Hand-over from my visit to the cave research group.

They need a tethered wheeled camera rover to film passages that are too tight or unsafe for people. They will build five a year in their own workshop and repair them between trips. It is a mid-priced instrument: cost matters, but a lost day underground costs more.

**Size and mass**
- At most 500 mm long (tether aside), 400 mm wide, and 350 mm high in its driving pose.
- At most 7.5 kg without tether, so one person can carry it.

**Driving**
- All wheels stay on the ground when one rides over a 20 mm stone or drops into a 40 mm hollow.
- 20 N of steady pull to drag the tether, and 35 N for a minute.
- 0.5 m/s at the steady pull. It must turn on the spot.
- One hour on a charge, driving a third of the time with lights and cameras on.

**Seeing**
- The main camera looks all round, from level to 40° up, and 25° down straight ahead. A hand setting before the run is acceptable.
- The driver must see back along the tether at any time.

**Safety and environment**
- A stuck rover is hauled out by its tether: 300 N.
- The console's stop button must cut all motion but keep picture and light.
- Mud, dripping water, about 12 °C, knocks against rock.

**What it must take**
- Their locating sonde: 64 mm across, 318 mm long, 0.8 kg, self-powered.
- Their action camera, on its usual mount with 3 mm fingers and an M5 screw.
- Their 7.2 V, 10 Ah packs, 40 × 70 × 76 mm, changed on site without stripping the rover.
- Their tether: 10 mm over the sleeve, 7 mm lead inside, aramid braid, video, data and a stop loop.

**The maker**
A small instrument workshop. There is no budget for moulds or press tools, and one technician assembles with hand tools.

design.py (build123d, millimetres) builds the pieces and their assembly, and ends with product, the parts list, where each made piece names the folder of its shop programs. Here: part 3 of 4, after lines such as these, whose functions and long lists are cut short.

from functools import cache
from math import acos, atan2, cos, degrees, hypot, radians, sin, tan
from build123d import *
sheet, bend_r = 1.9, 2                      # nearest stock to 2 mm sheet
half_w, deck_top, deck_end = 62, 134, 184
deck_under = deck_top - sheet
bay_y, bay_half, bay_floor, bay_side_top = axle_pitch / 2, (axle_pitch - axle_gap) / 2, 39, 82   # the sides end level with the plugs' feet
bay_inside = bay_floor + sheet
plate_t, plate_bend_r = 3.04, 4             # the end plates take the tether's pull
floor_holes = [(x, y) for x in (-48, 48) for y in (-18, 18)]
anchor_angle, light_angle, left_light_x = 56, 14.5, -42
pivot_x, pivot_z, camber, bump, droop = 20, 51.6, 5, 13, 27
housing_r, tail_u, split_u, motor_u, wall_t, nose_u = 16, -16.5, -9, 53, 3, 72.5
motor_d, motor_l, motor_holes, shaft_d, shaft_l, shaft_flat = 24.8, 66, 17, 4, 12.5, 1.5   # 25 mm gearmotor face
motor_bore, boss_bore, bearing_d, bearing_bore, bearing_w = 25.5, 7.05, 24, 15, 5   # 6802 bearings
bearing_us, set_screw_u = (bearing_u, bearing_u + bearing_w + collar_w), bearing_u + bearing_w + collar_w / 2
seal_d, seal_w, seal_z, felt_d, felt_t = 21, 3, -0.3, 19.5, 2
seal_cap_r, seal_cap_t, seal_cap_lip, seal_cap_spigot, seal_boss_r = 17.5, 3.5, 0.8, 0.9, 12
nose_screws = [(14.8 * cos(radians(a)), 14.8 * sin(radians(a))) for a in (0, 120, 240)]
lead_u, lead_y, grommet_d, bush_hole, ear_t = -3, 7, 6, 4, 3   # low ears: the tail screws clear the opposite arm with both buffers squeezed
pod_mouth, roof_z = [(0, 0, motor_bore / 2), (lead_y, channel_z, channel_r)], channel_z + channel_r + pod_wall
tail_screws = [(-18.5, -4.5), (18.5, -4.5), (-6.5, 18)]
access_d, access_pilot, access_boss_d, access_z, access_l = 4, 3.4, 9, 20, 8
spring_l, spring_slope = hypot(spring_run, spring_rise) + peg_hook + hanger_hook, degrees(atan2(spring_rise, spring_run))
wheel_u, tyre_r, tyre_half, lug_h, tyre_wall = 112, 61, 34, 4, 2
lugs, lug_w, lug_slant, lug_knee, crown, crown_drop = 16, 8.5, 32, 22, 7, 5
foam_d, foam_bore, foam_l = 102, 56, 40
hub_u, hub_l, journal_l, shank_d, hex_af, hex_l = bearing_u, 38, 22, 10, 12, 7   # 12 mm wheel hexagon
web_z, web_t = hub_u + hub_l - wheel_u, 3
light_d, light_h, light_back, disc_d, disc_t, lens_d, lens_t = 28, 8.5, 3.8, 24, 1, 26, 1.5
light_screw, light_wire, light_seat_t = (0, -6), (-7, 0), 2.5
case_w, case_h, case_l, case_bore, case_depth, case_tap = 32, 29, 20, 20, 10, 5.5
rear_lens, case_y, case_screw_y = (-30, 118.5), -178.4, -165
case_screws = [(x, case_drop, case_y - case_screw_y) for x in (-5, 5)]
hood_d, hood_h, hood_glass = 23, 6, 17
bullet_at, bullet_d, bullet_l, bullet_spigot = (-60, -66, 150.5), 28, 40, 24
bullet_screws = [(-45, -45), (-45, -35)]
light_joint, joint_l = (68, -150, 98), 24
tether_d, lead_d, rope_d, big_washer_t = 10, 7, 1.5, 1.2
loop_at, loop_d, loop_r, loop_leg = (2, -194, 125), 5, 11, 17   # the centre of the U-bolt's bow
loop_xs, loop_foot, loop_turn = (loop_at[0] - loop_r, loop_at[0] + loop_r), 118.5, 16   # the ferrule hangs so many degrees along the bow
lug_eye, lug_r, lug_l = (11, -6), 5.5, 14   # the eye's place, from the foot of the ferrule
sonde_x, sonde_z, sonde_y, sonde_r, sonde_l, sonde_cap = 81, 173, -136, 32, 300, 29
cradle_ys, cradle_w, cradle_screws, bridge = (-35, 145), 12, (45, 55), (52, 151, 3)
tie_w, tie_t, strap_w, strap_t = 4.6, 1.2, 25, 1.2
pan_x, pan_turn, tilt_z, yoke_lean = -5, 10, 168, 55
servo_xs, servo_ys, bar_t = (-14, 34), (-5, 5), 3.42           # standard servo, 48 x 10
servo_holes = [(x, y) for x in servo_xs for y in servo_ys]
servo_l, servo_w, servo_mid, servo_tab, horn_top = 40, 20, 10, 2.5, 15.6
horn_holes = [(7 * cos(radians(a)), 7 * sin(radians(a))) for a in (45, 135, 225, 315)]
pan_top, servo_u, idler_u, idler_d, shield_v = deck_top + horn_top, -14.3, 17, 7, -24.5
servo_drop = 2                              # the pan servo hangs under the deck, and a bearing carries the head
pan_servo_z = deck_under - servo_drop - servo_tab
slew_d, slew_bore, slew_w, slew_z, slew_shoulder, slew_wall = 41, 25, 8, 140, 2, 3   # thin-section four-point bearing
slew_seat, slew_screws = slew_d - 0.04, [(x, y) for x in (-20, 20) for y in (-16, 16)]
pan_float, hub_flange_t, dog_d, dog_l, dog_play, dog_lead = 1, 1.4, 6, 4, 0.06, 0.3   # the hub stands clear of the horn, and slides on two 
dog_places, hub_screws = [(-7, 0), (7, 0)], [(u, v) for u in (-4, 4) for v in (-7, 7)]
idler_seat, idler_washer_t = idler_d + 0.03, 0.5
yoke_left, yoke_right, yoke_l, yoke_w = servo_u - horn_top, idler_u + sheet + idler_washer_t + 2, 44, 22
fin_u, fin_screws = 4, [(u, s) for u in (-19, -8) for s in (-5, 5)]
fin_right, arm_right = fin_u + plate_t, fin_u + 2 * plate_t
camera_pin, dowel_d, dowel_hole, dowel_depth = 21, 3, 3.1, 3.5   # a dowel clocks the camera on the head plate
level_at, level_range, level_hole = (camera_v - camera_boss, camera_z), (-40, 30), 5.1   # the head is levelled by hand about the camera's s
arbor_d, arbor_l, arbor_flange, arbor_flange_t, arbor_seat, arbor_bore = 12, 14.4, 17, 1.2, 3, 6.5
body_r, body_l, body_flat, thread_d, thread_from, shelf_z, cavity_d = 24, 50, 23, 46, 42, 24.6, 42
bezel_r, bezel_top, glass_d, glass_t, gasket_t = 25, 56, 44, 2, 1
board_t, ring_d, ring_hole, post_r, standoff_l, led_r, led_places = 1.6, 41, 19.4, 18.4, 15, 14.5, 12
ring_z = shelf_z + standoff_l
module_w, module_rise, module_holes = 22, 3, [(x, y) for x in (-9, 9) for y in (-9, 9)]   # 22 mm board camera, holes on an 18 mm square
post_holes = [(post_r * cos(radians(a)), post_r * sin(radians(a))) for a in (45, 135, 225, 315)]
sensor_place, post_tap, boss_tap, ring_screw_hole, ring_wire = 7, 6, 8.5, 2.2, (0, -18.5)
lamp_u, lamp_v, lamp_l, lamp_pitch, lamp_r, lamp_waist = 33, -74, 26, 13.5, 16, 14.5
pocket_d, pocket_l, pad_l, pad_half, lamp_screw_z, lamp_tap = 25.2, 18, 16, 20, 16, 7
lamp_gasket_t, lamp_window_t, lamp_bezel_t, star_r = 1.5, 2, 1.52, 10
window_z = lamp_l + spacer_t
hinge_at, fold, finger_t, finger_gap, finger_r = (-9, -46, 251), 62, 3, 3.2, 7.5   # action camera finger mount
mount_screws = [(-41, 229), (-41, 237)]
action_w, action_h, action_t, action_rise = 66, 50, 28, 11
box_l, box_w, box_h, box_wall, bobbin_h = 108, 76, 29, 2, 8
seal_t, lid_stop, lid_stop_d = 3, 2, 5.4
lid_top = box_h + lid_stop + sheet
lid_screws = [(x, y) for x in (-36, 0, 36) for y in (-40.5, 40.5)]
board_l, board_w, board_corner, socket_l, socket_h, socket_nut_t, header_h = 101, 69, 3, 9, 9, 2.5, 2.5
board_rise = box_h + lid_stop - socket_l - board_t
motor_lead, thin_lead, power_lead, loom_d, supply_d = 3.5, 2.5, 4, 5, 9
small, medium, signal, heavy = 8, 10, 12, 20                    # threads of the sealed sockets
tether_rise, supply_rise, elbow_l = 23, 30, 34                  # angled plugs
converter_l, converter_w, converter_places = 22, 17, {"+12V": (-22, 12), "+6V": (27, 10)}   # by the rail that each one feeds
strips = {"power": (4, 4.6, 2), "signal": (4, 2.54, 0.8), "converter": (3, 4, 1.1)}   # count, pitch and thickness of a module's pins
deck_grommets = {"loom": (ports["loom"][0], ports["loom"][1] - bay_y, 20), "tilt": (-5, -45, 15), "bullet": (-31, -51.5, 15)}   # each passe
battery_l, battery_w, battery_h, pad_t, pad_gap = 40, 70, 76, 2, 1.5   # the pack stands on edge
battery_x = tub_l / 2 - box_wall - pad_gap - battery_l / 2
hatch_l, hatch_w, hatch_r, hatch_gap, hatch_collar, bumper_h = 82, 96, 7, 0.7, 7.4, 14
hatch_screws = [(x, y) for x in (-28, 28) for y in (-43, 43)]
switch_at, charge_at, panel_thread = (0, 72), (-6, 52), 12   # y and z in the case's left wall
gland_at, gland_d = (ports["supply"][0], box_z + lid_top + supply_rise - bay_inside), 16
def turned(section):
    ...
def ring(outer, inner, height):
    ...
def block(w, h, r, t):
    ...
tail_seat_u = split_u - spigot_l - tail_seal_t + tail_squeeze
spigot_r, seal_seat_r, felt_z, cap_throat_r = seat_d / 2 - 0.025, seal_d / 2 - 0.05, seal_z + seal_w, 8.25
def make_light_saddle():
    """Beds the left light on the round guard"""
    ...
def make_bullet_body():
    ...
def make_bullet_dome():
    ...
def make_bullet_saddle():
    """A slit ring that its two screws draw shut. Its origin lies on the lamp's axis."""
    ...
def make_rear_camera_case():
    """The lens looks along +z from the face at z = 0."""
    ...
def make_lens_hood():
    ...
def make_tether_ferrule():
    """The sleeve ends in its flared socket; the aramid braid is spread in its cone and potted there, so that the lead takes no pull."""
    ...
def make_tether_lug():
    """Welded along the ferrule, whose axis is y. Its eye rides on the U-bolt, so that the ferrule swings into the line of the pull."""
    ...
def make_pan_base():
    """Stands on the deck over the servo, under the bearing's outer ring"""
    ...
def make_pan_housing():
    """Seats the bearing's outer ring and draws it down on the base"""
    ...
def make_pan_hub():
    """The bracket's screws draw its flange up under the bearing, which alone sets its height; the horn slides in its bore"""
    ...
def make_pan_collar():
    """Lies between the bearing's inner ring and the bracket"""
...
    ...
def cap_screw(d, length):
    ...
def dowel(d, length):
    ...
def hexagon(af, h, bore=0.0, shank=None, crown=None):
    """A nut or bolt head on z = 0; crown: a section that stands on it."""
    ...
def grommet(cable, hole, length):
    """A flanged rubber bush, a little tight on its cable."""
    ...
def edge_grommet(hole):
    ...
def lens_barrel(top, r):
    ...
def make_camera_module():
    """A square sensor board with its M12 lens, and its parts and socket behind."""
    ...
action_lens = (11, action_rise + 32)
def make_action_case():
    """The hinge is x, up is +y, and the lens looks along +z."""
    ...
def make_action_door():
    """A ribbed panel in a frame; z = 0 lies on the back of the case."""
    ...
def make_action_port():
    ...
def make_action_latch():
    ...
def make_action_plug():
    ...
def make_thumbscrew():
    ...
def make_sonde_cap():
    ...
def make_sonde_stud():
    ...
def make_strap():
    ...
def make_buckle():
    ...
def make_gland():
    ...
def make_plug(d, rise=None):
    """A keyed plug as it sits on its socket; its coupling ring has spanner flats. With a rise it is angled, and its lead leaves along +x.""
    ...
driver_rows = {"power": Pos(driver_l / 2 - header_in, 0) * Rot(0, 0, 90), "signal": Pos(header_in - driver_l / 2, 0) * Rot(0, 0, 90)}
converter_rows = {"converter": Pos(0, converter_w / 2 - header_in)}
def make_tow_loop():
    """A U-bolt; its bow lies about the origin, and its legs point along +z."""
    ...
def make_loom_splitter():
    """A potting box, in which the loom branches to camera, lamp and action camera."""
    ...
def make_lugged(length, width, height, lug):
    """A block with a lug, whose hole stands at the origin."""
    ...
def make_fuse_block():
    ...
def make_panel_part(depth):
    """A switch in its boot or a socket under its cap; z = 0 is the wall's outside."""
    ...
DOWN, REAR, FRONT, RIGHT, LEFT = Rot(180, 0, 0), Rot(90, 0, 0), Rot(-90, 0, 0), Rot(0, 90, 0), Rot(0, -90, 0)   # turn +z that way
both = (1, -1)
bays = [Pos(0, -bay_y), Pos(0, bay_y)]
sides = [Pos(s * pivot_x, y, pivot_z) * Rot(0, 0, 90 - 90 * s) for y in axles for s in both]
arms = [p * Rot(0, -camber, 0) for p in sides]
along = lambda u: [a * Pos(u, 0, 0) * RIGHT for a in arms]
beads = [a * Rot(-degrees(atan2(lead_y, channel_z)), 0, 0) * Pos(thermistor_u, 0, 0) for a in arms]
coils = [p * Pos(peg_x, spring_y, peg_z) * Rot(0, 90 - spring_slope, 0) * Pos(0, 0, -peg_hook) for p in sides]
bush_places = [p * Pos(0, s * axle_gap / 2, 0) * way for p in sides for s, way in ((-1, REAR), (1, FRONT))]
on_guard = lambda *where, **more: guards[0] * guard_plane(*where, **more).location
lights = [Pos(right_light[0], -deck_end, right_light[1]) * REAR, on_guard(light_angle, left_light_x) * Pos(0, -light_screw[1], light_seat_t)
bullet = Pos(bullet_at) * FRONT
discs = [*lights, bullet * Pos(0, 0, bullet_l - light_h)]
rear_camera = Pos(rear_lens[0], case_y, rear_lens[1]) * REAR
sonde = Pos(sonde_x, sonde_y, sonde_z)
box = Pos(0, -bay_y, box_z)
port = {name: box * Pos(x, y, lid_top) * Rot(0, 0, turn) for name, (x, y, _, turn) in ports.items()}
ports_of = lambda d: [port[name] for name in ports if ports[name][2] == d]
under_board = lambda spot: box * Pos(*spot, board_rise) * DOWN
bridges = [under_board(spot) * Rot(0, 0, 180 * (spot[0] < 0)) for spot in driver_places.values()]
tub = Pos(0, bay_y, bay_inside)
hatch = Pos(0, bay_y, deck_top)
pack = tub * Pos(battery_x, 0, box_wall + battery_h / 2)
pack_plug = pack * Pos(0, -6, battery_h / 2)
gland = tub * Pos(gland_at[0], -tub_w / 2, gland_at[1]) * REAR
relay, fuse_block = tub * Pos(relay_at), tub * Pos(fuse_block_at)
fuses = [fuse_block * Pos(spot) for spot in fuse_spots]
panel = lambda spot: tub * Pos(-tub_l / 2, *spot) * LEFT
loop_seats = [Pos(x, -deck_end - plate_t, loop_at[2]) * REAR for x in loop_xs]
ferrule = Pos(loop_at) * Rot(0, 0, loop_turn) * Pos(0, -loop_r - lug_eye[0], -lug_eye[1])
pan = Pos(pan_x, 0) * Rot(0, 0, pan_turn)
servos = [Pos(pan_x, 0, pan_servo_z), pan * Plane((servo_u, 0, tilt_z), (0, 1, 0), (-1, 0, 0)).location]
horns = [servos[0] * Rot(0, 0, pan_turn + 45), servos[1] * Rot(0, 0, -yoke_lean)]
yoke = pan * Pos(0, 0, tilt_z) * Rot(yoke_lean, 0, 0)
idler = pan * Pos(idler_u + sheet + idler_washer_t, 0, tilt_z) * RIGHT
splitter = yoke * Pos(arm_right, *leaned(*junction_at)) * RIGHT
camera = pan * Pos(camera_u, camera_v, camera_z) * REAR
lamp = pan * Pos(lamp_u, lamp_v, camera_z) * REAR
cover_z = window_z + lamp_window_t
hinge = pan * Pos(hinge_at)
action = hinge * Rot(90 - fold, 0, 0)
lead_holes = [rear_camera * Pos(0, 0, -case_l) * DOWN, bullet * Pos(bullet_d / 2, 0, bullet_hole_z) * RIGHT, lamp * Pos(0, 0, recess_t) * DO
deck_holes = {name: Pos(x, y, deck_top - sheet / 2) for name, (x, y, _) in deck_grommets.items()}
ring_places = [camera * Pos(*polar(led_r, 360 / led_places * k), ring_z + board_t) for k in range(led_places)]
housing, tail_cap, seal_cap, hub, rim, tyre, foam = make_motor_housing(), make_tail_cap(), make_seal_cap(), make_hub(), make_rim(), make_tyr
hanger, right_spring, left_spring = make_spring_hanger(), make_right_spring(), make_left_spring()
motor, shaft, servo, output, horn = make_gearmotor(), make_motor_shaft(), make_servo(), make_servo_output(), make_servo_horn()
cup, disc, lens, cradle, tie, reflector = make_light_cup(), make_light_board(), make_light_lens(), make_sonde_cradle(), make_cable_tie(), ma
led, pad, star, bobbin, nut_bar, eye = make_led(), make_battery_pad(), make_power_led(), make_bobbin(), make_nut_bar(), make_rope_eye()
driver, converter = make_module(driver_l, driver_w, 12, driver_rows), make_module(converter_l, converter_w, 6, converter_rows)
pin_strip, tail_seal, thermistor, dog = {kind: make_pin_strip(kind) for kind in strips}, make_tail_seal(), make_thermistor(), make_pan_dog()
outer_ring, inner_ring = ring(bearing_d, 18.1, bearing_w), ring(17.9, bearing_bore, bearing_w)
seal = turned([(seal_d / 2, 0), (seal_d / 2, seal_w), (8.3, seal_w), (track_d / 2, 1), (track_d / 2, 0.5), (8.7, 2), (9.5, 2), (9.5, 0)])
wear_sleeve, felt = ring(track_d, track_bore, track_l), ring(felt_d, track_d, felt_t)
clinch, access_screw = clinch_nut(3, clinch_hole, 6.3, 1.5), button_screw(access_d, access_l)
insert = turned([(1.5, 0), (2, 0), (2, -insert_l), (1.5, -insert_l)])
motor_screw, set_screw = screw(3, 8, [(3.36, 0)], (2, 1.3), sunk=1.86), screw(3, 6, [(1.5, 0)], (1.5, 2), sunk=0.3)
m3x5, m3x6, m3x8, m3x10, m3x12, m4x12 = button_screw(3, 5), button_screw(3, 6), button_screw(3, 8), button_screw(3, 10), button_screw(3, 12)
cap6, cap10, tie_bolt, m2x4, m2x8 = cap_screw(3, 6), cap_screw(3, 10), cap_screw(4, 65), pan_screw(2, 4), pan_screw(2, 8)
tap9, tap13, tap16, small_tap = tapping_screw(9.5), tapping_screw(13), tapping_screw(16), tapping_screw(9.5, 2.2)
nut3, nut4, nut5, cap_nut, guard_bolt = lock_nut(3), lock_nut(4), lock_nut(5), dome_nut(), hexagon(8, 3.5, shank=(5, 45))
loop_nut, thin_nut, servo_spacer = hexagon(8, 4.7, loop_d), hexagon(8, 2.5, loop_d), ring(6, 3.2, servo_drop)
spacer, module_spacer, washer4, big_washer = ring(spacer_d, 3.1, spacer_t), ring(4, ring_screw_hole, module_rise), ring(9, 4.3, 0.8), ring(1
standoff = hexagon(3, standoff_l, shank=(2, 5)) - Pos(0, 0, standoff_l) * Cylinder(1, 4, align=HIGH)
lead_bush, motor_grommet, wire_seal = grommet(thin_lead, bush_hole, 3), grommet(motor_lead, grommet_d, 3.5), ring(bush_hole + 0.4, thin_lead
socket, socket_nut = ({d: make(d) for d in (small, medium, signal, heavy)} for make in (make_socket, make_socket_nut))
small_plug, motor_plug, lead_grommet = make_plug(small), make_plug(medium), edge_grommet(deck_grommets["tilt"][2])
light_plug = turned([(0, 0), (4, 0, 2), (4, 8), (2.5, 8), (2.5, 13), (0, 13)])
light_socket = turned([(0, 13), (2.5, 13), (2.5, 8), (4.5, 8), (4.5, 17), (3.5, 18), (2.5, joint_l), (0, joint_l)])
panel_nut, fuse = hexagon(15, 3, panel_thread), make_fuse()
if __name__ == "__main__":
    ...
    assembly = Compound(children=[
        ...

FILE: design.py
        *[p * Pos(0, s * motor_holes / 2) * motor_screw for p in along(motor_u + wall_t) for s in both],  # Motor screw
        *[a * Plane.YZ.offset(tail_seat_u).location * tail_seal for a in arms],  # Tail seal
        *[a * tail_cap for a in arms],  # Tail cap
        *[a * Pos(split_u - ear_t, y, h) * LEFT * small_tap for a in arms for y, h in tail_screws],  # Tail screw
        *[a * Pos(u, 0, 0) * RIGHT * outer_ring for a in arms for u in bearing_us],  # Bearing outer ring
        *[a * Pos(u, 0, 0) * RIGHT * inner_ring for a in arms for u in bearing_us],  # Bearing inner ring
        *[p * seal_cap for p in along(nose_u)],  # Seal cap
        *[p * seal for p in along(nose_u + seal_z)],  # Shaft seal
        *[p * felt for p in along(nose_u + felt_z)],  # Felt ring
        *[p * Pos(x, y) * small_tap for p in along(nose_u + seal_cap_t) for x, y in nose_screws],  # Nose screw
        *[p * Rot(0, 0, 180) * hub for p in along(hub_u)],  # Hub
        *[p * wear_sleeve for p in along(bearing_us[1] + bearing_w)],  # Wear sleeve
        *[a * Pos(set_screw_u, 0, shaft_flat + 6) * set_screw for a in arms],  # Set screw
        *[a * Pos(set_screw_u, 0, access_z) * access_screw for a in arms],  # Access screw
        *[a * Pos(lead_u, lead_y, roof_z + 0.5) * motor_grommet for a in arms],  # Motor grommet
        *[p * right_spring for p in coils[::2]],  # Right spring
        *[p * left_spring for p in coils[1::2]],  # Left spring
        *[p * rim for p in along(wheel_u)],  # Rim
        *[p * foam for p in along(wheel_u - foam_l / 2)],  # Foam insert
        *[p * way * tyre for p, way in zip(along(wheel_u), [Rot(0, 0, 120 / lugs), DOWN * Rot(0, 0, 300 / lugs)] * 3)],  # Tyre
        *[p * washer4 for p in along(wheel_u + web_z + web_t)],  # Wheel washer
        *[p * m4x12 for p in along(wheel_u + web_z + web_t + 0.8)],  # Wheel screw
        *[p * cup for p in lights],  # Light cup
        *[p * Pos(0, 0, light_back) * disc for p in discs],  # Light board
        *[p * Pos(0, 0, light_h - lens_t) * lens for p in discs],  # Light lens
        *[p * Pos(*light_wire, -0.7) * wire_seal for p in lights],  # Wire seal
        lights[1] * make_light_saddle(),  # Light saddle-1
        lights[0] * Pos(*light_screw, -sheet) * DOWN * m3x5,  # Right light screw-1
        lights[1] * Pos(*light_screw, -light_seat_t - sheet - 0.13) * DOWN * m3x8,  # Left light screw-1
        *[Pos(s * light_joint[0], *light_joint[1:]) * FRONT * light_plug for s in both],  # Light plug
        *[Pos(s * light_joint[0], *light_joint[1:]) * FRONT * light_socket for s in both],  # Light socket
        bullet * make_bullet_body(),  # Bullet body-1
        bullet * DOWN * make_bullet_dome(),  # Bullet dome-1
        Pos(bullet_at[0], -40, bullet_at[2]) * make_bullet_saddle(),  # Bullet saddle-1
        *[Pos(x, y, deck_under) * DOWN * tap16 for x, y in bullet_screws],  # Saddle screw
        rear_camera * make_rear_camera_case(),  # Rear camera case-1
        rear_camera * Pos(0, 0, -case_depth) * turned([(0, 0), (9.7, 0), (9.7, board_t), (7, board_t), *lens_barrel(13.5, 7)]),  # Rear camera module-1
        rear_camera * make_lens_hood(),  # Lens hood-1
        rear_camera * Pos(0, 0, hood_h - glass_t) * ring(hood_glass, 0, glass_t),  # Rear glass-1
        *[Pos(rear_lens[0] + p[0], case_screw_y, deck_top + plate_t) * m3x10 for p in case_screws],  # Case screw
        Pos(loop_at) * FRONT * make_tow_loop(),  # Tow loop-1
        *[p * Pos(0, 0, under) * loop_nut for p, under in zip(loop_seats, (0, rope_d))],  # Outer loop nut
        *[p * Pos(0, 0, -plate_t - sheet) * DOWN * thin_nut for p in loop_seats],  # Inner loop nut
        ferrule * make_tether_ferrule(),  # Tether ferrule-1
        ferrule * Plane.YZ.offset(-bar_t / 2).location * make_tether_lug(),  # Tether lug-1
        sonde * FRONT * turned([(0, sonde_cap + 12), (28, sonde_cap + 12), (28, sonde_cap), (sonde_r, sonde_cap), (sonde_r, sonde_l, 14), (0, sonde_l)]),  # Sonde body-1
        sonde * FRONT * make_sonde_cap(),  # Sonde cap-1
        sonde * REAR * make_sonde_stud(),  # Sonde stud-1
        *[Pos(sonde_x, y, sonde_z) * cradle for y in cradle_ys],  # Sonde cradle
        *[Pos(sonde_x, y, sonde_z) * tie for y in cradle_ys],  # Cable tie
        *[Pos(x, y, deck_under) * DOWN * tap9 for y in cradle_ys for x in cradle_screws],  # Cradle screw
        bays[0] * make_strap(),  # Strap-1
        bays[0] * Pos(-22, 0, deck_top + strap_t) * make_buckle(),  # Buckle-1
        *[bays[0] * Pos(x, y, bay_inside) * bobbin for x, y in floor_holes],  # Rubber mount
        *[bays[0] * Pos(x, y, bay_floor) * DOWN * nut3 for x, y in floor_holes],  # Mount nut
        box * make_electronics_box(),  # Electronics box-1
        *[box * Pos(x, y) * DOWN * insert for x, y in floor_holes],  # Box insert
        box * Pos(0, 0, board_rise) * make_controller_board(),  # Controller board-1
        under_board(converter_places["+12V"]) * converter,  # Camera converter-1
        under_board(converter_places["+6V"]) * converter,  # Servo converter-1
        *[p * driver for p in bridges],  # Motor driver
        *[p * driver_rows["power"] * pin_strip["power"] for p in bridges],  # Power strip
        *[p * driver_rows["signal"] * pin_strip["signal"] for p in bridges],  # Signal strip
        *[under_board(spot) * converter_rows["converter"] * pin_strip["converter"] for spot in converter_places.values()],  # Converter strip
        box * Pos(0, 0, box_h + lid_stop - seal_t) * make_box_seal(),  # Box seal-1
        box * Pos(0, 0, box_h + lid_stop) * make_box_lid(),  # Box lid-1
        *[box * Pos(x, y, lid_top) * tap13 for x, y in lid_screws],  # Lid screw
        *[p * socket[small] for p in ports_of(small)],  # Small socket
        *[p * socket_nut[small] for p in ports_of(small)],  # Small socket nut
        *[p * small_plug for p in ports_of(small)],  # Small plug
        *[p * socket[medium] for p in ports_of(medium)],  # Motor socket
        *[p * socket_nut[medium] for p in ports_of(medium)],  # Motor socket nut
        *[p * motor_plug for p in ports_of(medium)],  # Motor plug
        *[p * socket[signal] for p in ports_of(signal)],  # Signal socket
        *[p * socket_nut[signal] for p in ports_of(signal)],  # Signal socket nut
        port["loom"] * make_plug(signal),  # Loom plug-1
        port["tether"] * make_plug(signal, tether_rise),  # Tether plug-1
        port["supply"] * socket[heavy],  # Supply socket-1
        port["supply"] * socket_nut[heavy],  # Supply socket nut-1
        port["supply"] * make_plug(heavy, supply_rise),  # Supply plug-1
        tub * make_battery_case(),  # Battery case-1
        *[tub * Pos(x, y) * DOWN * insert for x, y in floor_holes],  # Foot insert
        *[bays[1] * Pos(x, y, bay_floor) * DOWN * m3x8 for x, y in floor_holes],  # Floor screw
        pack * fillet(Box(battery_l, battery_w, battery_h).edges().filter_by(Axis.Y), 9),  # Battery-1
        pack_plug * block(20, 18, 2, 9),  # Battery plug-1
        *[pack * Rot(0, 0, 90 * k) * RIGHT * Pos(0, 0, across / 2 + pad_gap - pad_t) * pad for k, across in enumerate((battery_l, battery_w) * 2)],  # Battery pad
        relay * make_lugged(26, 26, 22, 5),  # Motor relay-1
        fuse_block * make_fuse_block(),  # Fuse block-1
        *[p * Pos(0, 0, 2) * tap9 for p in (relay, fuse_block)],  # Lug screw
        fuses[0] * fuse,  # Motor fuse-1
        fuses[1] * fuse,  # Logic fuse-1
        fuses[2] * fuse,  # Charge fuse-1
        gland * make_gland(),  # Supply gland-1
        gland * Pos(0, 0, -box_wall) * DOWN * hexagon(19, 5, gland_d),  # Gland nut-1
        *[hatch * Pos(x, y, -sheet) * insert for x, y in hatch_screws],  # Hatch insert
        hatch * Pos(0, 0, -sheet - seal_t) * make_hatch_seal(),  # Hatch seal-1
        hatch * Pos(0, 0, -sheet) * make_battery_hatch(),  # Battery hatch-1
        *[hatch * Pos(x, y) * m3x8 for x, y in hatch_screws],  # Hatch screw
        hatch * Pos(battery_x, 16, -sheet) * turned([(0, 0), (10, 0), (8.4, -bumper_h), (0, -bumper_h)]),  # Hatch bumper-1
        panel(switch_at) * make_panel_part(18),  # Main switch-1
        panel(charge_at) * make_panel_part(12),  # Charging socket-1
        *[panel(spot) * panel_nut for spot in (switch_at, charge_at)],  # Panel nut
        deck_holes["loom"] * edge_grommet(deck_grommets["loom"][2]),  # Deck grommet-1
        *[deck_holes[name] * lead_grommet for name in ("tilt", "bullet")],  # Lead grommet
        *[p * lead_bush for p in lead_holes],  # Lead bush
        *[p * servo for p in servos],  # Servo
        *[p * output for p in horns],  # Servo output
        *[p * horn for p in horns],  # Servo horn
        *[p * Pos(0, 0, horn_top) * m3x6 for p in horns],  # Spline screw
        *[pan * Pos(u, v, pan_servo_z + horn_top) * dog for u, v in dog_places],  # Pan dog
        *[pan * Pos(u, v, pan_servo_z + horn_top + dog_l) * m3x8 for u, v in dog_places],  # Dog screw
        *[pan * Pos(u, v, pan_top + sheet) * cap6 for u, v in hub_screws],  # Hub screw
        *[horns[1] * Pos(x, y, horn_top + sheet) * cap6 for x, y in horn_holes],  # Horn screw

        *[servos[0] * Pos(x, y, servo_tab) * servo_spacer for x, y in servo_holes],  # Servo spacer
        *[servos[0] * Pos(x, y, servo_tab + servo_drop + sheet) * m3x10 for x, y in servo_holes],  # Pan servo screw
        *[servos[1] * Pos(x, y, servo_tab) * m3x8 for x, y in servo_holes],  # Servo screw
        *[p * Pos(x, 0, -z - bar_t) * nut_bar for p, z in zip(servos, (0, sheet)) for x in servo_xs],  # Nut bar
        Pos(pan_x, 0) * make_pan_base(),  # Pan base-1
        Pos(pan_x, 0) * make_pan_housing(),  # Pan housing-1
        *[Pos(pan_x + x, y, deck_under) * DOWN * tap16 for x, y in slew_screws],  # Pan screw
        Pos(pan_x, 0, slew_z) * ring(slew_d, 31.2, slew_w),  # Pan outer ring-1
        Pos(pan_x, 0, slew_z) * ring(31, slew_bore, slew_w),  # Pan inner ring-1
        pan * make_pan_hub(),  # Pan hub-1
        pan * Pos(0, 0, slew_z + slew_w) * make_pan_collar(),  # Pan collar-1
        pan * make_pan_bracket(),  # Pan bracket-1
        yoke * make_tilt_yoke(),  # Tilt yoke-1
        idler * spacer,  # Idler spacer-1
        idler * Pos(0, 0, 1) * ring(4.3, 3, 3),  # Idler inner ring-1
        idler * Pos(0, 0, 1) * ring(idler_d, 4.5, 3),  # Idler outer ring-1
        yoke * make_balance_spring(),  # Balance spring-1
        idler * Pos(0, 0, 4) * make_spring_arbor(),  # Spring arbor-1
        idler * Pos(0, 0, 4 + arbor_seat) * button_screw(3, 12),  # Idler screw-1
        idler * DOWN * ring(7, 3.2, idler_washer_t),  # Idler washer-1
        pan * Pos(idler_u, 0, tilt_z) * LEFT * clinch,  # Idler nut-1
        yoke * make_head_arm(),  # Head arm-1
        pan * make_head_plate(),  # Head plate-1
        *[yoke * Pos(u, s, yoke_l + plate_t) * cap10 for u, s in fin_screws],  # Head screw
        *[yoke * Pos(u, s, yoke_l - sheet) * DOWN * nut3 for u, s in fin_screws],  # Head nut
        camera * make_camera_body(),  # Camera body-1
        *[camera * Pos(x, y, shelf_z) * module_spacer for x, y in module_holes],  # Module spacer
        camera * Pos(0, 0, shelf_z + module_rise) * make_camera_module(),  # Camera module-1
        *[camera * Pos(x, y, shelf_z + module_rise + board_t) * m2x8 for x, y in module_holes],  # Module screw
        *[camera * Pos(x, y, shelf_z) * standoff for x, y in post_holes],  # Standoff
        camera * Pos(0, 0, ring_z) * make_ring_board(),  # Ring board-1
        *[p * led for k, p in enumerate(ring_places) if k != sensor_place],  # Infrared LED
        ring_places[sensor_place] * turned([(0, 0), (2.5, 0), (2.5, 8, 0.8), (0, 8)]),  # Light sensor-1
        *[camera * Pos(x, y, ring_z + board_t) * m2x4 for x, y in post_holes],  # Ring screw
        camera * Pos(0, 0, glass_z - sleeve_l) * make_glare_sleeve(),  # Glare sleeve-1
        camera * Pos(0, 0, glass_z - gasket_t) * make_camera_gasket(),  # Camera gasket-1
        camera * Pos(0, 0, glass_z) * ring(glass_d, 0, glass_t),  # Camera glass-1
        camera * make_camera_bezel(),  # Camera bezel-1
        camera * DOWN * grommet(thin_lead, grommet_d, 5),  # Camera grommet-1
        camera * Pos(body_flat - dowel_depth + 0.3, 0, camera_pin) * RIGHT * dowel(dowel_d, 6),  # Camera pin-1
        pan * Pos(arm_right, *level_at) * RIGHT * ring(10, 5.3, 1),  # Level washer-1
        pan * Pos(arm_right + 1, *level_at) * RIGHT * button_screw(5, 14),  # Camera screw-1
        lamp * make_lamp_body(),  # Lamp body-1
        *[lamp * Pos(x, y, lamp_l - pocket_l) * star for x, y in lamp_cells],  # Power LED
        *[lamp * Pos(x, y, recess_t) * DOWN * m2x8 for x, y in star_screws],  # LED screw
        *[lamp * Pos(x, y, lamp_l - pocket_l + board_t) * reflector for x, y in lamp_cells],  # Reflector
        lamp * Pos(0, 0, window_z - lamp_gasket_t) * make_lamp_gasket(),  # Lamp gasket-1
        *[lamp * Pos(x, y, lamp_l) * spacer for x, y in lamp_bolts],  # Lamp spacer
        lamp * Pos(0, 0, window_z) * make_lamp_window(),  # Lamp window-1
        lamp * Pos(0, 0, cover_z) * make_lamp_bezel(),  # Lamp bezel-1
        *[lamp * Pos(x, y, cover_z + lamp_bezel_t) * m3x10 for x, y in lamp_bolts],  # Bezel screw
        *[pan * Pos(fin_u, v, z) * LEFT * m3x8 for v, z in lamp_screws],  # Lamp screw
        hinge * make_action_mount(),  # Action mount-1
        *[pan * Pos(fin_right, v, z) * RIGHT * tap13 for v, z in mount_screws],  # Mount screw
        splitter * make_loom_splitter(),  # Loom splitter-1
        splitter * Pos(0, 0, -plate_t) * DOWN * cap_screw(3, 8),  # Splitter screw-1
        action * make_action_case(),  # Action case-1
        action * Pos(0, action_rise + action_h / 2, 3 - action_t / 2) * block(60, 43, 3, action_t - 6),  # Action camera-1
        action * Pos(0, action_rise + action_h / 2, -action_t / 2) * make_action_door(),  # Action door-1
        action * Pos(*action_lens, action_t / 2) * make_action_port(),  # Action port-1
        action * Pos(8, action_rise + action_h, 0) * FRONT * make_action_latch(),  # Action latch-1
        action * Pos(action_w / 2, action_rise + action_h / 2, 0) * RIGHT * Rot(0, 0, 90) * make_action_plug(),  # Action plug-1
        hinge * Pos(-1.5 * finger_t - finger_gap, 0, 0) * LEFT * make_thumbscrew(),  # Thumbscrew-1
        hinge * Pos(1.5 * finger_t + finger_gap, 0, 0) * RIGHT * cap_nut,  # Thumb nut-1
    ])

    # ------------------------------------------------------------ pieces
    ALU, SHEET, BLACK = "aluminium 6061-T6", "aluminium 5052-H32", "#232226 paint"
    NYLON, STAINLESS = ("PA12", "black plastic"), ("stainless steel 304", "stainless steel")
    made = {
        "Deck": (SHEET, BLACK), "Lip angle": (SHEET, BLACK), "Bay": (SHEET, BLACK), "End plate": (SHEET, BLACK), "Rear guard": (SHEET, "#35323a paint"), "Front guard": (SHEET, "#35323a paint"),
        "Guard wing": ("PA12", "#504e54 plastic"), "Guard post": (ALU, "aluminium"), "Tie tube": (ALU, "aluminium"), "Spring hanger": ("stainless steel 303", "stainless steel"),
        "Buffer": ("rubber NR", "black rubber"), "Pivot bush": ("acetal (POM)", "white plastic"), "Motor housing": ("PA12", BLACK),
        "Tail cap": ("PA12", BLACK), "Tail seal": ("foam", "black foam"),
        "Seal cap": ("acetal (POM)", "black plastic"), "Hub": ("brass C360", "nickel"), "Rim": ("PA12", "#b8683c paint"),
        "Right spring": ("spring steel", "zinc steel"), "Left spring": ("spring steel", "zinc steel"), "Light cup": (ALU, "aluminium"), "Light saddle": NYLON,
        "Light board": ("FR4", "white plastic"), "Light lens": ("acrylic", "clear"), "Bullet body": (ALU, BLACK), "Bullet dome": (ALU, "chrome"),
        "Bullet saddle": NYLON, "Rear camera case": (ALU, "#dcd8d0 paint"), "Lens hood": (ALU, "#3a383e paint"),
        "Tether lug": ("stainless steel 304", BLACK), "Tether ferrule": ("stainless steel 304", BLACK), "Sonde cradle": NYLON, "Electronics box": ("PA12", BLACK),
        "Controller board": ("FR4", "green plastic"), "Box seal": ("foam", "black foam"), "Box lid": (SHEET, BLACK),
        "Battery case": ("PA12", BLACK), "Battery hatch": (SHEET, BLACK), "Hatch seal": ("foam", "black foam"), "Battery pad": ("foam", "grey foam"),
        "Pan base": NYLON, "Pan housing": NYLON, "Pan hub": (ALU, "aluminium"), "Pan bracket": (SHEET, "#4a484e paint"), "Tilt yoke": (SHEET, BLACK),
        "Pan collar": (ALU, "aluminium"), "Pan dog": ("brass C360", "brass"), "Balance spring": ("spring steel", "zinc steel"), "Spring arbor": (ALU, BLACK),
        "Nut bar": STAINLESS, "Head arm": (SHEET, BLACK), "Head plate": (SHEET, BLACK),
        "Camera body": (ALU, "#8c8888 paint"), "Camera bezel": (ALU, "aluminium"), "Camera gasket": ("rubber EPDM", "black rubber"),
        "Glare sleeve": ("rubber EPDM", "black rubber"), "Ring board": ("FR4", "white plastic"), "Lamp body": (ALU, "#4a484e paint"),
        "Lamp gasket": ("foam", "white foam"), "Lamp window": ("acrylic", "clear"), "Lamp bezel": (SHEET, "aluminium"), "Action mount": NYLON}
    # Every machine screw that has no lock nut goes in with medium threadlocker, but those of the hatch, the access screws and the levelling screw
    standard = {
        "ISO7380 M3x5": ["Right light screw"], "ISO7380 M3x6": ["Spline screw"],
        "ISO7380 M3x8": ["Deck screw", "Lamp screw", "Left light screw", "Servo screw", "Floor screw", "Hatch screw", "Dog screw"],
        "ISO7380 M3x10": ["Bezel screw", "Pan servo screw", "Case screw"], "ISO7380 M3x12": ["Idler screw", "Angle screw"],
        "ISO7380 M4x12": ["Wheel screw"], "ISO7380 M5x12": ["Anchor screw"], "ISO7380 M5x14": ["Camera screw"],
        "ISO4762 M3x6": ["Horn screw", "Hub screw"], "ISO4762 M3x8": ["Splitter screw"], "ISO4762 M3x10": ["Head screw"],
        "ISO4762 M4x65": ["Tie bolt"], "ISO10642 M3x8": ["Motor screw"],
        "ISO4026 M3x6": ["Set screw"], "ISO7045 M2x4": ["Ring screw"], "ISO7045 M2x8": ["Module screw", "LED screw"], "ISO4017 M5x45": ["Guard bolt"],
        "TAPPING 2.2x9.5": ["Tail screw", "Nose screw"], "TAPPING 2.9x9.5": ["Cradle screw", "Lug screw"], "TAPPING 2.9x13": ["Lid screw", "Mount screw", "Wing screw"],
        "TAPPING 2.9x16": ["Saddle screw", "Pinch screw", "Pan screw"], "ISO2338 5x14": ["Pivot pin"], "ISO2338 3x6": ["Camera pin"],
        "ISO10511 M3": ["Head nut", "Mount nut"], "ISO10511 M4": ["Tie nut"], "ISO7040 M5": ["Guard nut"], "ISO4032 M5": ["Outer loop nut"], "ISO4035 M5": ["Inner loop nut"],
        "ISO7089 M3": ["Idler washer"], "DIN1587 M5": ["Anchor nut", "Thumb nut"], "ISO7089 M4": ["Wheel washer"], "ISO7089 M5": ["Level washer"],
        "CLINCH M3": ["Clinch nut", "Idler nut"], "INSERT M3x5.7": ["Box insert", "Foot insert", "Hatch insert"], "FOOT 20x14": ["Hatch bumper"],
        "BEARING 6802": ["Bearing outer ring", "Bearing inner ring"], "BEARING 683": ["Idler outer ring", "Idler inner ring"]}

    def thread(male, d, pitch, start, end, x=0, y=0):
        return {"male": male, "d": d, "pitch": pitch, "from": [x, y, start], "to": [x, y, end]}

    def unit(name, finish, material, grams, *threads, **more):
        return {"bought": name, "finish": finish, "material": material, "grams": grams, **({"threads": list(threads)} if threads else {}), **more}

    MOTOR = "DC gear motor 25 mm, 6 V, 75:1, 130 rpm, 6.5 A stall, with 48-count encoder and seven-core side lead"
    SERVO = "sealed metal-gear servo, standard size, 6 V, 1.3 N m, 360 degree travel"
    SLEW, COUPLER = "sealed four-point contact ball bearing 25 x 41 x 8", "sealed keyed 2-pole in-line plug and socket, 2 A"
    PACK = "lithium-ion battery pack 7.2 V 10 Ah, 40 A, with protection board, thermistor and keyed 3-pole plug"
    SONDE, ACTION, STRAP = "locating sonde 33 kHz, 64 x 318, with its own cell", "action camera in its waterproof case, with USB lead", "lashing strap 25 mm with cam buckle"
    units = {
        "Gearmotor": unit(MOTOR, "zinc steel", "steel", 101, *(thread(False, 3, 0.5, 0, -6, y=s * motor_holes / 2) for s in both)),
        "Motor shaft": unit(MOTOR, "steel", "steel", 2),
        "Servo": unit(SERVO, "black plastic", "PA6", 54), "Servo output": unit(SERVO, "brass", "brass", 2, thread(False, 3, 0.5, 14.3, 8.3)),
        "Servo horn": unit("disc horn, 25 teeth, 4 x M3 on 14", "#c01838 paint", "aluminium", 3, *(thread(False, 3, 0.5, horn_top, 12.1, x, y) for x, y in horn_holes)),
        "Tyre": unit("chevron tyre 122 x 68 for 2.2 inch rims", "#2e2c2e rubber", "rubber NR", 126),
        "Foam insert": unit("foam insert 102 x 56 x 40 for 2.2 inch tyres", "grey foam", "foam", 14),
        "Pan outer ring": unit(SLEW, "steel", "bearing steel 100Cr6", 24), "Pan inner ring": unit(SLEW, "steel", "bearing steel 100Cr6", 16),
        "Shaft seal": unit("rotary lip seal 15 x 21 x 3", "black rubber", "rubber NBR", 1.3),
        "Wear sleeve": unit("shaft wear sleeve 15 x 15.56 x 6, hardened to 50 HRC and plunge-ground to Ra 0.4", "stainless steel", "stainless steel 420", 0.6),
        "Felt ring": unit("greased felt ring 15 x 19.5 x 2", "grey felt", "felt", 0.1),
        "Access screw": unit("thread-forming sealing screw M4 x 8, with an O-ring under its head", "stainless steel", "stainless steel 304", 1.3,
                             thread(True, access_d, -0.7, 0, -access_l)),
        "Thermistor": unit("NTC thermistor 10 k, insulated, with twin lead", "black plastic", "epoxy", 0.1),
        "Tow loop": unit("U-bolt M5, 22 mm between centres", "stainless steel", "stainless steel 304", 10.6,
                         *(thread(True, loop_d, 0.8, loop_leg, 0, x=s * loop_r) for s in both)),
        "Servo spacer": unit("spacer 3.2 x 6 x 2", "aluminium", "aluminium", 0.1),
        "Guard washer": unit("wide washer ISO 7093 M5", "stainless steel", "stainless steel 304", 1.5),
        **dict.fromkeys(("Idler spacer", "Lamp spacer"), unit("spacer ring 3.1 x 4.5 x 1", "stainless steel", "stainless steel 304", 0.07)),
        "Module spacer": unit("spacer 2.2 x 4 x 3", "white plastic", "PA6", 0.03),
        "Rope eye": unit("swaged flat eye 5.3 for 1.5 mm wire rope", "stainless steel", "stainless steel 316", 0.9),
        "Light plug": unit(COUPLER, "white plastic", "PA6", 0.7), "Light socket": unit(COUPLER, "#6f94d6 plastic", "PA6", 1),
        "Lead bush": unit("cable grommet 2.5 in 4", "black rubber", "rubber EPDM", 0.1),
        "Motor grommet": unit("cable grommet 3.5 in 6", "black rubber", "rubber EPDM", 0.15), "Wire seal": unit("wire seal 2.5 in 4", "black rubber", "silicone", 0.05),
        "Loom splitter": unit("potted junction box 20 x 20 x 13, with solder terminals and an M3 insert", "black plastic", "ABS", 7, thread(False, 3, 0.5, 0, 6)),
        "Rear camera module": unit("colour and infrared board camera 19 mm, M12 lens, 12 V 1 W", "black plastic", "FR4", 5),
        "Camera module": unit("HD colour and infrared board camera 22 x 22 mm, M12 lens, 12 V 1.5 W", "black plastic", "FR4", 9),
        "Rear glass": unit("glass disc 17 x 2", "clear", "glass", 1), "Camera glass": unit("glass disc 44 x 2", "clear", "glass", 8),
        "Standoff": unit("standoff M2 x 15, male and female", "brass", "brass", 1, thread(True, 2, 0.4, 0, -5), thread(False, 2, 0.4, standoff_l, standoff_l - 4)),
        "Infrared LED": unit("infrared LED 5 mm, 850 nm, 1.5 V 0.03 W", "#f0eeee plastic", "epoxy", 0.3),
        "Light sensor": unit("photoresistor 5 mm", "#8fc8c0 plastic", "epoxy", 0.3),
        "Power LED": unit("white LED 12 V 3 W with current regulator on 20 mm star, with two M2 holes", "white plastic", "aluminium", 2,
                          *(thread(False, 2, 0.4, 0, board_t, x, y) for x, y in star_holes)),
        "Reflector": unit("LED reflector 25 x 17", "aluminium", "aluminium", 6),
        "Camera grommet": unit("cable grommet 2.5 in 6", "black rubber", "rubber EPDM", 0.3), "Deck grommet": unit("edge grommet 16 in 20", "black rubber", "rubber EPDM", 1),
        "Lead grommet": unit("edge grommet 11 in 15", "black rubber", "rubber EPDM", 0.7),
        "Supply gland": unit("cable gland M16 x 1.5 for 5 to 10 mm", "black plastic", "PA6", 7, thread(True, 16, 1.5, 0, -8)),
        "Gland nut": unit("gland locknut M16 x 1.5", "black plastic", "PA6", 1, thread(False, 16, 1.5, 0, 5)),
        "Sonde body": unit(SONDE, "#8f8a80 plastic", "PVC", 690, thread(False, 56, 2, sonde_cap, sonde_cap + 12)),
        "Sonde cap": unit(SONDE, "#d6d2c8 plastic", "PVC", 90, thread(True, 56, 2, sonde_cap, sonde_cap + 10), thread(False, 10, 1.5, 0, 14)),
        "Sonde stud": unit(SONDE, "stainless steel", "stainless steel 304", 20, thread(True, 10, 1.5, 0, -12)),
        "Cable tie": unit("cable tie 4.6 x 300", "black plastic", "PA6", 1.5, flexible=True),
        "Strap": unit(STRAP, "#2c2a2c fabric", "fabric", 10), "Buckle": unit(STRAP, "#38363a paint", "zinc", 25),
        "Rubber mount": unit("rubber bobbin 8 x 8, with a steel stud M3 x 6 at each end", "black rubber", "rubber NR", 1.8,
                             thread(True, 3, 0.5, 0, -6), thread(True, 3, 0.5, bobbin_h, bobbin_h + 6)),
        "Camera converter": unit("step-up converter module 3 to 9 V in, 12 V 2 A out", "green plastic", "FR4", 4),
        "Servo converter": unit("step-down converter module 7.2 to 6 V, 5 A", "blue plastic", "FR4", 4),
        "Motor driver": unit("H-bridge motor driver module 25 A, 5.5 to 30 V, 34 x 20, with current limit, current signal and heat sink", "green plastic", "FR4", 10.5),
        **{f"{kind.title()} strip": unit(f"pin strip, {count} pins of {d} mm at {pitch} mm", "black plastic", "brass", round(0.08 * count * d ** 2, 2))
           for kind, (count, pitch, d) in strips.items()},
        "Battery": unit(PACK, "blue plastic", "PVC", 410), "Battery plug": unit(PACK, "yellow plastic", "PA6", 7),
        "Motor relay": unit("sealed relay 40 A, normally open, 6 V coil", "black plastic", "PBT", 32),
        "Fuse block": unit("holder for three mini blade fuses, with a common feed, 50 A", "black plastic", "PBT", 14),
        "Motor fuse": unit("mini blade fuse 30 A", "green plastic", "PA6", 0.6), "Logic fuse": unit("mini blade fuse 7.5 A", "brown plastic", "PA6", 0.6),
        "Charge fuse": unit("mini blade fuse 5 A", "#c8a064 plastic", "PA6", 0.6),
        "Main switch": unit("sealed latching push switch 10 A with boot", "black plastic", "PBT", 10, thread(True, panel_thread, 0.75, 0, 5)),
        "Charging socket": unit("sealed keyed 3-pole charging socket with cap, 5 A", "black plastic", "PA6", 6, thread(True, panel_thread, 0.75, 0, 5)),
        "Panel nut": unit("panel nut M12 x 0.75", "nickel", "brass", 2, thread(False, panel_thread, 0.75, 0, 3)),
        "Action case": unit(ACTION, "clear", "PC", 42), "Action camera": unit(ACTION, "#b8b8bc plastic", "ABS", 74), "Action door": unit(ACTION, "#38363c plastic", "PC", 9),
        "Action port": unit(ACTION, "#2a2022 plastic", "PC", 7), "Action latch": unit(ACTION, "black plastic", "PC", 3),
        "Action plug": unit(ACTION, "#38363c plastic", "PVC", 3),
        "Thumbscrew": unit("action camera thumbscrew M5 x 20", "black plastic", "stainless steel 304", 7, thread(True, 5, 0.8, -8, -20))}
    # Sealed, keyed round connectors: name, pitch, poles, and the grams of socket and plug
    connectors = {small: ("Small", 1, "4 x 4 A", 2.5, 4), medium: ("Motor", 0.75, "2 x 10 A and 5 x 2 A", 3.5, 6),
                  signal: ("Signal", 1, "8 x 2 A and screen", 8, 14), heavy: ("Supply", 1, "2 x 30 A and 4 x 5 A", 13, 26)}
    for d, (name, pitch, poles, grams, _) in connectors.items():
        units[f"{name} socket"] = unit(f"keyed panel socket M{d}, IP67, {poles}, with solder pins", "black plastic", "PA6", grams, thread(True, d, pitch, -sheet, socket_h))
        units[f"{name} socket nut"] = unit(f"ring nut M{d} x {pitch}", "nickel", "brass", d / 8, thread(False, d, pitch, 0, socket_nut_t))
    for name, d in (("Small", small), ("Motor", medium), ("Loom", signal), ("Tether", signal), ("Supply", heavy)):
        _, pitch, poles, _, grams = connectors[d]
        form = "angled" if name in ("Tether", "Supply") else "straight"
        units[f"{name} plug"] = unit(f"keyed {form} plug M{d}, IP67, {poles}, with {d + 1} mm spanner flats", "black plastic", "PA6", grams, thread(False, d, pitch, 3.5, socket_h))
    pieces = {name: {"folder": name.lower().replace(" ", "_"), "material": m, "finish": f} for name, (m, f) in made.items()}
    bright = lambda size: {"finish": "stainless steel"} if size.startswith(("ISO", "DIN", "TAPPING")) else {}
    pieces |= {name: {"bought": size, **bright(size)} for size, names in standard.items() for name in names} | units
    pieces["Camera body"]["threads"] = [thread(True, thread_d, 1, thread_from + 2, body_l)]
    pieces["Camera bezel"]["threads"] = [thread(False, thread_d, 1, thread_from, body_l - 0.5)]
    pieces["Action case"]["inside"] = "clear"

    def some(name, *numbers):
        return [f"{name}-{k}" for k in numbers]

    def first(name, count):
        return some(name, *range(1, count + 1))

    def one(*names):
        return [f"{name}-1" for name in names]

    def point(place, *local):
        return [round(v, 3) for v in (place * Pos(*local)).position]

    def heading(place, *local):
        return [round(v, 5) for v in (place * Pos(*local)).position - place.position]

    # ------------------------------------------------------------ bodies and joints
    six = range(1, 7)
    stations = [f"{row} {side}" for row in ("rear", "middle", "front") for side in ("right", "left")]
    pair = lambda name, k: some(name, 2 * k - 1, 2 * k)
    triple = lambda name, k: some(name, 3 * k - 2, 3 * k - 1, 3 * k)
    bodies = {"frame": one("Deck")}
    for k, name in zip(six, stations):
        bodies[f"{name} arm"] = [*(f"{n}-{k}" for n in ("Motor housing", "Gearmotor", "Thermistor", "Tail cap", "Tail seal", "Seal cap", "Shaft seal", "Felt ring", "Access screw", "Motor grommet")),
                                 *triple("Nose screw", k), *triple("Tail screw", k),
                                 *(c for n in ("Pivot pin", "Pinch screw", "Motor screw", "Bearing outer ring") for c in pair(n, k))]
        bodies[f"{name} wheel"] = [*(f"{n}-{k}" for n in ("Motor shaft", "Hub", "Wear sleeve", "Set screw", "Rim", "Foam insert", "Tyre", "Wheel washer", "Wheel screw")), *pair("Bearing inner ring", k)]
    camera_parts = [*one("Camera body", "Camera module", "Ring board", "Light sensor", "Glare sleeve", "Camera gasket", "Camera glass", "Camera bezel", "Camera grommet", "Camera screw"),
                    *first("Infrared LED", led_places - 1), *(c for n in ("Module spacer", "Module screw", "Standoff", "Ring screw") for c in first(n, 4))]
    lamp_parts = [*one("Lamp body", "Lamp gasket", "Lamp window", "Lamp bezel"), "Lead bush-3", *first("LED screw", 4),
                  *(c for n in ("Power LED", "Reflector", "Lamp spacer", "Bezel screw", "Lamp screw") for c in first(n, 2))]
    action_parts = one("Action case", "Action camera", "Action door", "Action port", "Action latch", "Action plug")
    bodies["turret"] = [*one("Servo output", "Servo horn", "Spline screw", "Pan bracket", "Idler inner ring", "Idler screw", "Idler washer", "Idler nut"), "Servo-2",
                        *one("Pan hub", "Pan collar", "Pan inner ring", "Idler spacer", "Spring arbor"), *first("Pan dog", 2), *first("Dog screw", 2), *first("Hub screw", 4),
                        *first("Servo screw", 4), *some("Nut bar", 3, 4)]
    bodies["neck"] = ["Servo output-2", "Servo horn-2", "Spline screw-2", *first("Horn screw", 4), *first("Head screw", 4), *first("Head nut", 4),
                      *one("Tilt yoke", "Idler outer ring", "Head arm", "Loom splitter", "Splitter screw")]
    bodies["head"] = [*one("Head plate", "Camera pin", "Level washer", "Action mount", "Thumbscrew", "Thumb nut"), *first("Mount screw", 2), *camera_parts, *lamp_parts]
    bodies["ferrule"] = one("Tether ferrule", "Tether lug")
    bodies["action camera"] = action_parts

    joints, stops, springs, drives = [], [], [], []
    # A wheel's rated torque is a quarter of its stall torque: six give 27 N of steady pull, and 74 N at the bridges' current limit
    # Turning on the spot takes 0.45 N m and 3 A a motor, which the controller allows for 10 s at a time
    spring_names = [f"{side} spring-{k}" for k in (1, 2, 3) for side in ("Right", "Left")]
    for k, name, side, arm, coil in zip(six, stations, sides, arms, coils):
        joints += [{"name": f"{name} swing", "type": "hinge", "on": "frame", "moves": f"{name} arm", "at": point(side, 0, 0, 0), "axis": heading(side, 0, -1, 0),
                    "range": [-droop, bump], "lifted": True},
                   {"name": f"{name} wheel", "type": "hinge", "on": f"{name} arm", "moves": f"{name} wheel", "at": point(arm, wheel_u, 0, 0),
                    "axis": heading(arm, -1 if k % 2 else 1, 0, 0)}]
        stops += [{"joint": f"{name} swing", "at": end, "between": [f"Motor housing-{k}", f"Buffer-{k}"]} for end in (-droop, bump)]
        springs.append({"copy": spring_names[k - 1], "from": [f"{name} arm", point(coil, 0, 0, 0)], "to": ["frame", point(coil, 0, 0, spring_l)]})
        drives.append({"joint": f"{name} wheel", "by": [f"Gearmotor-{k}", f"Motor shaft-{k}"], "rated": 0.27, "peak": 1.08, "speed": 780, "brake": False})
    # The head is set by hand to ride high, as drawn or low, and the console is told which; the camera's aim is tilt plus level.
    # The controller limits the tilt by the pan, so that the head clears sonde and bullet lamp, with the action camera folded or upright:
    #   level -40, high: pan -280 to -191: tilt 25 to 90;  -190 to -10: 0 to 85;  -9 to 80: 30 to 90; so it aims from 10 down to 45 up all round
    #   level 0:         pan -280 to -191: tilt 10 to 85;  -189 to -11: -15 to 55;  -9 to 0: 0 to 90;  0 to 80: 15 to 90; at -190 and -10 the whole tilt
    #   level 30, low:   pan -280 to -191: tilt 5 to 60;  -190 to -100: -30 to 30;  -100 to -10: -20 to 35;  -9 to 80: 5 to 60
    joints += [{"name": "pan", "type": "hinge", "on": "frame", "moves": "turret", "at": [pan_x, 0, pan_top], "axis": [0, 0, 1], "range": [-280, 80], "after": {"tilt": 25}},
               {"name": "tilt", "type": "hinge", "on": "turret", "moves": "neck", "at": point(yoke, 0, 0, 0), "axis": heading(pan, -1, 0, 0), "range": [-30, 90],
                "after": {"pan": -190}},
               {"name": "level", "type": "hinge", "on": "neck", "moves": "head", "at": point(pan, fin_right, *level_at), "axis": heading(pan, -1, 0, 0),
                "range": list(level_range), "after": {"tilt": 40}, "holds_by": one("Head plate", "Head arm")},
               {"name": "tether swing", "type": "hinge", "on": "frame", "moves": "ferrule", "at": point(ferrule, 0, *lug_eye), "axis": heading(ferrule, 1, 0, 0),
                "range": [0, 96], "slack": True, "holds_by": "load"},
               {"name": "action camera", "type": "hinge", "on": "head", "moves": "action camera", "at": point(hinge, 0, 0, 0), "axis": heading(pan, 1, 0, 0),
                "range": [-34, 118], "holds_by": one("Action case", "Action mount")}]
    stops += [{"joint": "level", "at": end, "between": one("Head plate", "Splitter screw")} for end in level_range]
    # The head's weight asks up to 0.47 N m of the tilt axis. With the spring, 0.1 N m at most is left to pull it down, which the servo's gears hold without current
    springs.append({"copy": "Balance spring-1", "from": ["turret", point(yoke, *balance_path[0])], "to": ["neck", point(yoke, *balance_path[-1])]})
    drives += [{"joint": name, "by": [f"Servo-{k}", f"Servo output-{k}"], "rated": 0.45, "peak": 1.3, "speed": 60, "brake": False} for k, name in ((1, "pan"), (2, "tilt"))]

    # Walls from rear to front, as each axle sees them
    wall_of = ["End plate-1", "Bay-1", "Bay-1", "Bay-2", "Bay-2", "End plate-2"]
    joins = [[f"Clinch nut-{k + 1}", wall_of[k // 2], "press"] for k in range(12)]
    bush_wall = [wall_of[k // 4 * 2 + (k % 4 in (1, 2))] for k in range(12)]
    joins += [[f"Pivot bush-{k + 1}", wall, "press"] for k, wall in enumerate(bush_wall)]
    # Inserts are melted in with a hot tip
    # Rubber plugs, grommets and seal lips are drawn as they sit, already squeezed
    # Glue is retaining compound at bearings, sealant at caps, lenses and glass, cyanoacrylate at the beads and thermal adhesive under light boards and thermistors
    # Seal caps and LED screws lie on non-setting sealant, the lamp's LEDs on thermal paste; the lug is TIG-welded to the ferrule before the tether is potted
    for k in six:
        seated = [*pair("Bearing outer ring", k), f"Motor grommet-{k}"]
        joins += [*([c, f"Motor housing-{k}", "press"] for c in seated), *([f"Motor housing-{k}", c, "clamp"] for c in pair("Pivot pin", k)),
                  *([c, f"Hub-{k}", "press"] for c in [*pair("Bearing inner ring", k), f"Wear sleeve-{k}"]), [f"Shaft seal-{k}", f"Seal cap-{k}", "press"],
                  [f"Thermistor-{k}", f"Gearmotor-{k}", "glue"], [f"Tyre-{k}", f"Rim-{k}", "glue"], [f"Buffer-{k}", f"Tie tube-{k}", "press"]]
    joins += [[f"{n}-{k + 1}", seat, "glue"] for k, seat in enumerate(["Light cup-1", "Light cup-2", "Bullet body-1"]) for n in ("Light board", "Light lens")]
    joins += [[c, "Ring board-1", "solder"] for c in [*first("Infrared LED", led_places - 1), "Light sensor-1"]]
    socket_counts = {name: len(ports_of(d)) for d, (name, *_) in connectors.items()}
    sockets, socket_nuts = ([c for name, count in socket_counts.items() for c in first(f"{name} {kind}", count)] for kind in ("socket", "socket nut"))
    modules = [*first("Motor driver", 2), *one("Camera converter", "Servo converter")]
    blade_fuses = one("Motor fuse", "Logic fuse", "Charge fuse")
    pin_strips = [c for kind in strips for c in first(f"{kind.title()} strip", 2)]
    joins += [[c, "Controller board-1", "solder"] for c in sockets + pin_strips]
    joins += [[c, module, "solder"] for c, module in zip(pin_strips, modules[:2] + modules)]
    joins += [[f"Lead bush-{k}", c, "press"] for k, c in enumerate(one("Rear camera case", "Bullet body", "Lamp body"), 1)]
    joins += [[c, "Battery case-1", "press"] for c in [*first("Foot insert", 4), *first("Hatch insert", 4)]]
    joins += [[c, "Electronics box-1", "press"] for c in first("Box insert", 4)]
    joins += [[c, "Battery-1", "glue"] for c in first("Battery pad", 4)]
    joins += [[c, "Fuse block-1", "press"] for c in blade_fuses]
    for k in (1, 2):
        joins += [[f"Cable tie-{k}", "Sonde body-1", "tie"], [f"Cable tie-{k}", f"Sonde cradle-{k}", "tie"], [f"Reflector-{k}", "Lamp body-1", "glue"]]
    # The strap is drawn tight in its cam buckle
    joins += [[f"{a}-1", f"{b}-1", how] for a, b, how in [
        ("Strap", "Bay", "tie"), ("Bullet dome", "Bullet body", "glue"), ("Bullet saddle", "Bullet body", "clamp"), ("Lens hood", "Rear camera case", "glue"),
        ("Rear glass", "Lens hood", "glue"), ("Pan outer ring", "Pan housing", "press"), ("Pan inner ring", "Pan hub", "press"), ("Tether ferrule", "Tether lug", "weld"),
        ("Idler outer ring", "Tilt yoke", "glue"), ("Camera grommet", "Camera body", "press"), ("Hatch bumper", "Battery hatch", "glue"),
        ("Glare sleeve", "Camera module", "press"), ("Idler nut", "Pan bracket", "press"), ("Camera pin", "Head plate", "press")]]

    # ------------------------------------------------------------ order of assembly
    def put(copies, way=None, travel=25, **more):
        copies = [copies] if isinstance(copies, str) else copies
        return {"put": copies, **({"from": list(way), "travel": travel} if way else {}), **more}

    def group(name, *steps):
        return {"group": name, "steps": list(steps)}

    up, down, rear, front = (0, 0, 1), (0, 0, -1), (0, -1, 0), (0, 1, 0)
    outward = lambda place: heading(place, 0, 0, 1)
    inward = lambda place: heading(place, 0, 0, -1)
    order = []
    fitted = lambda wall: [put([f"Clinch nut-{k + 1}" for k in range(12) if wall_of[k // 2] == wall], down, 6),
                           *(put(f"Pivot bush-{k + 1}", inward(bush_places[k]), 6) for k in range(12) if bush_wall[k] == wall)]
    # A motor's lead is drawn through the housing's roof as the motor goes in; grommet and plug follow
    # Tyres are stretched over their rims and springs over their pegs
    for k, arm in zip(six, arms):
        out, back, above = heading(arm, 1, 0, 0), heading(arm, -1, 0, 0), outward(arm)
        bearings = [[f"Bearing outer ring-{j}", f"Bearing inner ring-{j}"] for j in (2 * k - 1, 2 * k)]
        order += [group(f"hub {k}", put(f"Hub-{k}"), put(bearings[0], back, 10), put(bearings[1], out, 35), put(f"Wear sleeve-{k}", out, 30)),
                  group(f"seal {k}", put(f"Seal cap-{k}"), put(f"Felt ring-{k}", back, 10), put(f"Shaft seal-{k}", back, 10)),
                  group(f"motor {k}", put([f"Gearmotor-{k}", f"Motor shaft-{k}"]), put(f"Thermistor-{k}", outward(beads[k - 1]), 5)),
                  group(f"tail {k}", put(f"Tail cap-{k}"), put(f"Tail seal-{k}", out, 10)),
                  group(f"arm {k}", put(f"Motor housing-{k}"), put(f"@motor {k}", back, 90), put(f"Motor grommet-{k}", above, 10),
                        put(pair("Motor screw", k), out, 30), put(f"@tail {k}", back, 10), put(triple("Tail screw", k), back, 15),
                        put(f"@hub {k}", out, 25), put(f"Set screw-{k}", above, 25), put(f"Access screw-{k}", above, 10),
                        put(f"@seal {k}", out, 30), put(triple("Nose screw", k), out, 15)),
                  group(f"wheel {k}", put(f"Rim-{k}"), put(f"Foam insert-{k}", out, 60), put(f"Tyre-{k}", in_place="opened")),
                  group(f"tube {k}", put(f"Tie tube-{k}"), put(f"Buffer-{k}", heading(arm, 0, -1, 0), 55))]
    order += [group("front bay", put("Bay-2"), *fitted("Bay-2")),
              *(group(f"end {k}", put(f"End plate-{k}"), *fitted(f"End plate-{k}"), put(pair("Guard wing", k), out, 10), put(pair("Wing screw", k), back, 15))
                for k, out, back in ((1, rear, front), (2, front, rear))),
              *(group(f"light {k}", put(f"Light cup-{k}"), put(f"Wire seal-{k}", inward(p), 10), put(f"Light board-{k}", outward(p), 10),
                      put(f"Light lens-{k}", outward(p), 10)) for k, p in zip((1, 2), lights)),
              group("rear guard", put("Rear guard-1"), put("Anchor screw-1", inward(on_guard(anchor_angle)), 12),
                    *(put(c, outward(on_guard(anchor_angle)), 14) for c in ("Guard washer-3", "Rope eye-2", "Rope eye-3", "Anchor nut-1")),
                    put("Light saddle-1", outward(lights[1]), 10), put("@light 2", outward(lights[1]), 10), put("Left light screw-1", inward(lights[1]), 10)),
              # The lid locates the sockets before the board is soldered to them; the modules come last, and are soldered on their own outer side
              group("board", put("Controller board-1"), put(pin_strips, down, 10)),
              group("controller", put("Box lid-1"), put(sockets, down, 15), put(socket_nuts, up, 15), put("@board", down, 10), put(modules, down, 10)),
              group("electronics", put("Electronics box-1"), put(first("Box insert", 4), down, 10), put(first("Rubber mount", 4), down, 10),
                    put("Box seal-1", up, 10), put("@controller", up, 35), put(first("Lid screw", 6), up, 20)),
              group("supply", put("Battery case-1"), put(first("Foot insert", 4), down, 10), put(first("Hatch insert", 4), up, 10),
                    put(one("Motor relay", "Fuse block"), up, 90), put(first("Lug screw", 2), up, 90), put("Supply gland-1", rear, 15),
                    put("Gland nut-1", path=[[0, 8, 0], [0, 0, 35]]), put("Charging socket-1", path=[[11, 0, 0], [0, 0, 50]]),
                    put("Main switch-1", path=[[11, 0, 0], [0, 0, 30]]), put(first("Panel nut", 2), (-1, 0, 0), 10)),
              group("battery", put(one("Battery", "Battery plug")), *(put(f"Battery pad-{k}", way, 10) for k, way in enumerate(((1, 0, 0), front, (-1, 0, 0), rear), 1))),
              group("hatch", put("Battery hatch-1"), put("Hatch bumper-1", down, 15)),
              group("rear camera", put("Rear camera case-1"), put("Rear camera module-1", rear, 20), put("Lens hood-1", rear, 20), put("Rear glass-1", rear, 10),
                    put("Lead bush-1", front, 5)),

              group("bullet lamp", put("Bullet body-1"), put("Light board-3", front, 10), put("Light lens-3", front, 10), put("Bullet dome-1", rear, 10),
                    put("Bullet saddle-1", front, 30), put("Lead bush-2", (1, 0, 0), 5)),
              group("pan bearing", put("Pan housing-1"), put(one("Pan outer ring", "Pan inner ring"), down, 10), put("Pan hub-1", down, 12)),
              group("ferrule", put("Tether ferrule-1"), put("Tether lug-1", heading(ferrule, 0, 1, 0), 10)),
              group("tether end", put("Tow loop-1"), put("@ferrule", front, 25, turn={"at": list(loop_at), "axis": list(up), "angle": 90 - loop_turn}),
                    put(first("Outer loop nut", 2), front, 18), put("Rope eye-4", front, 15)),
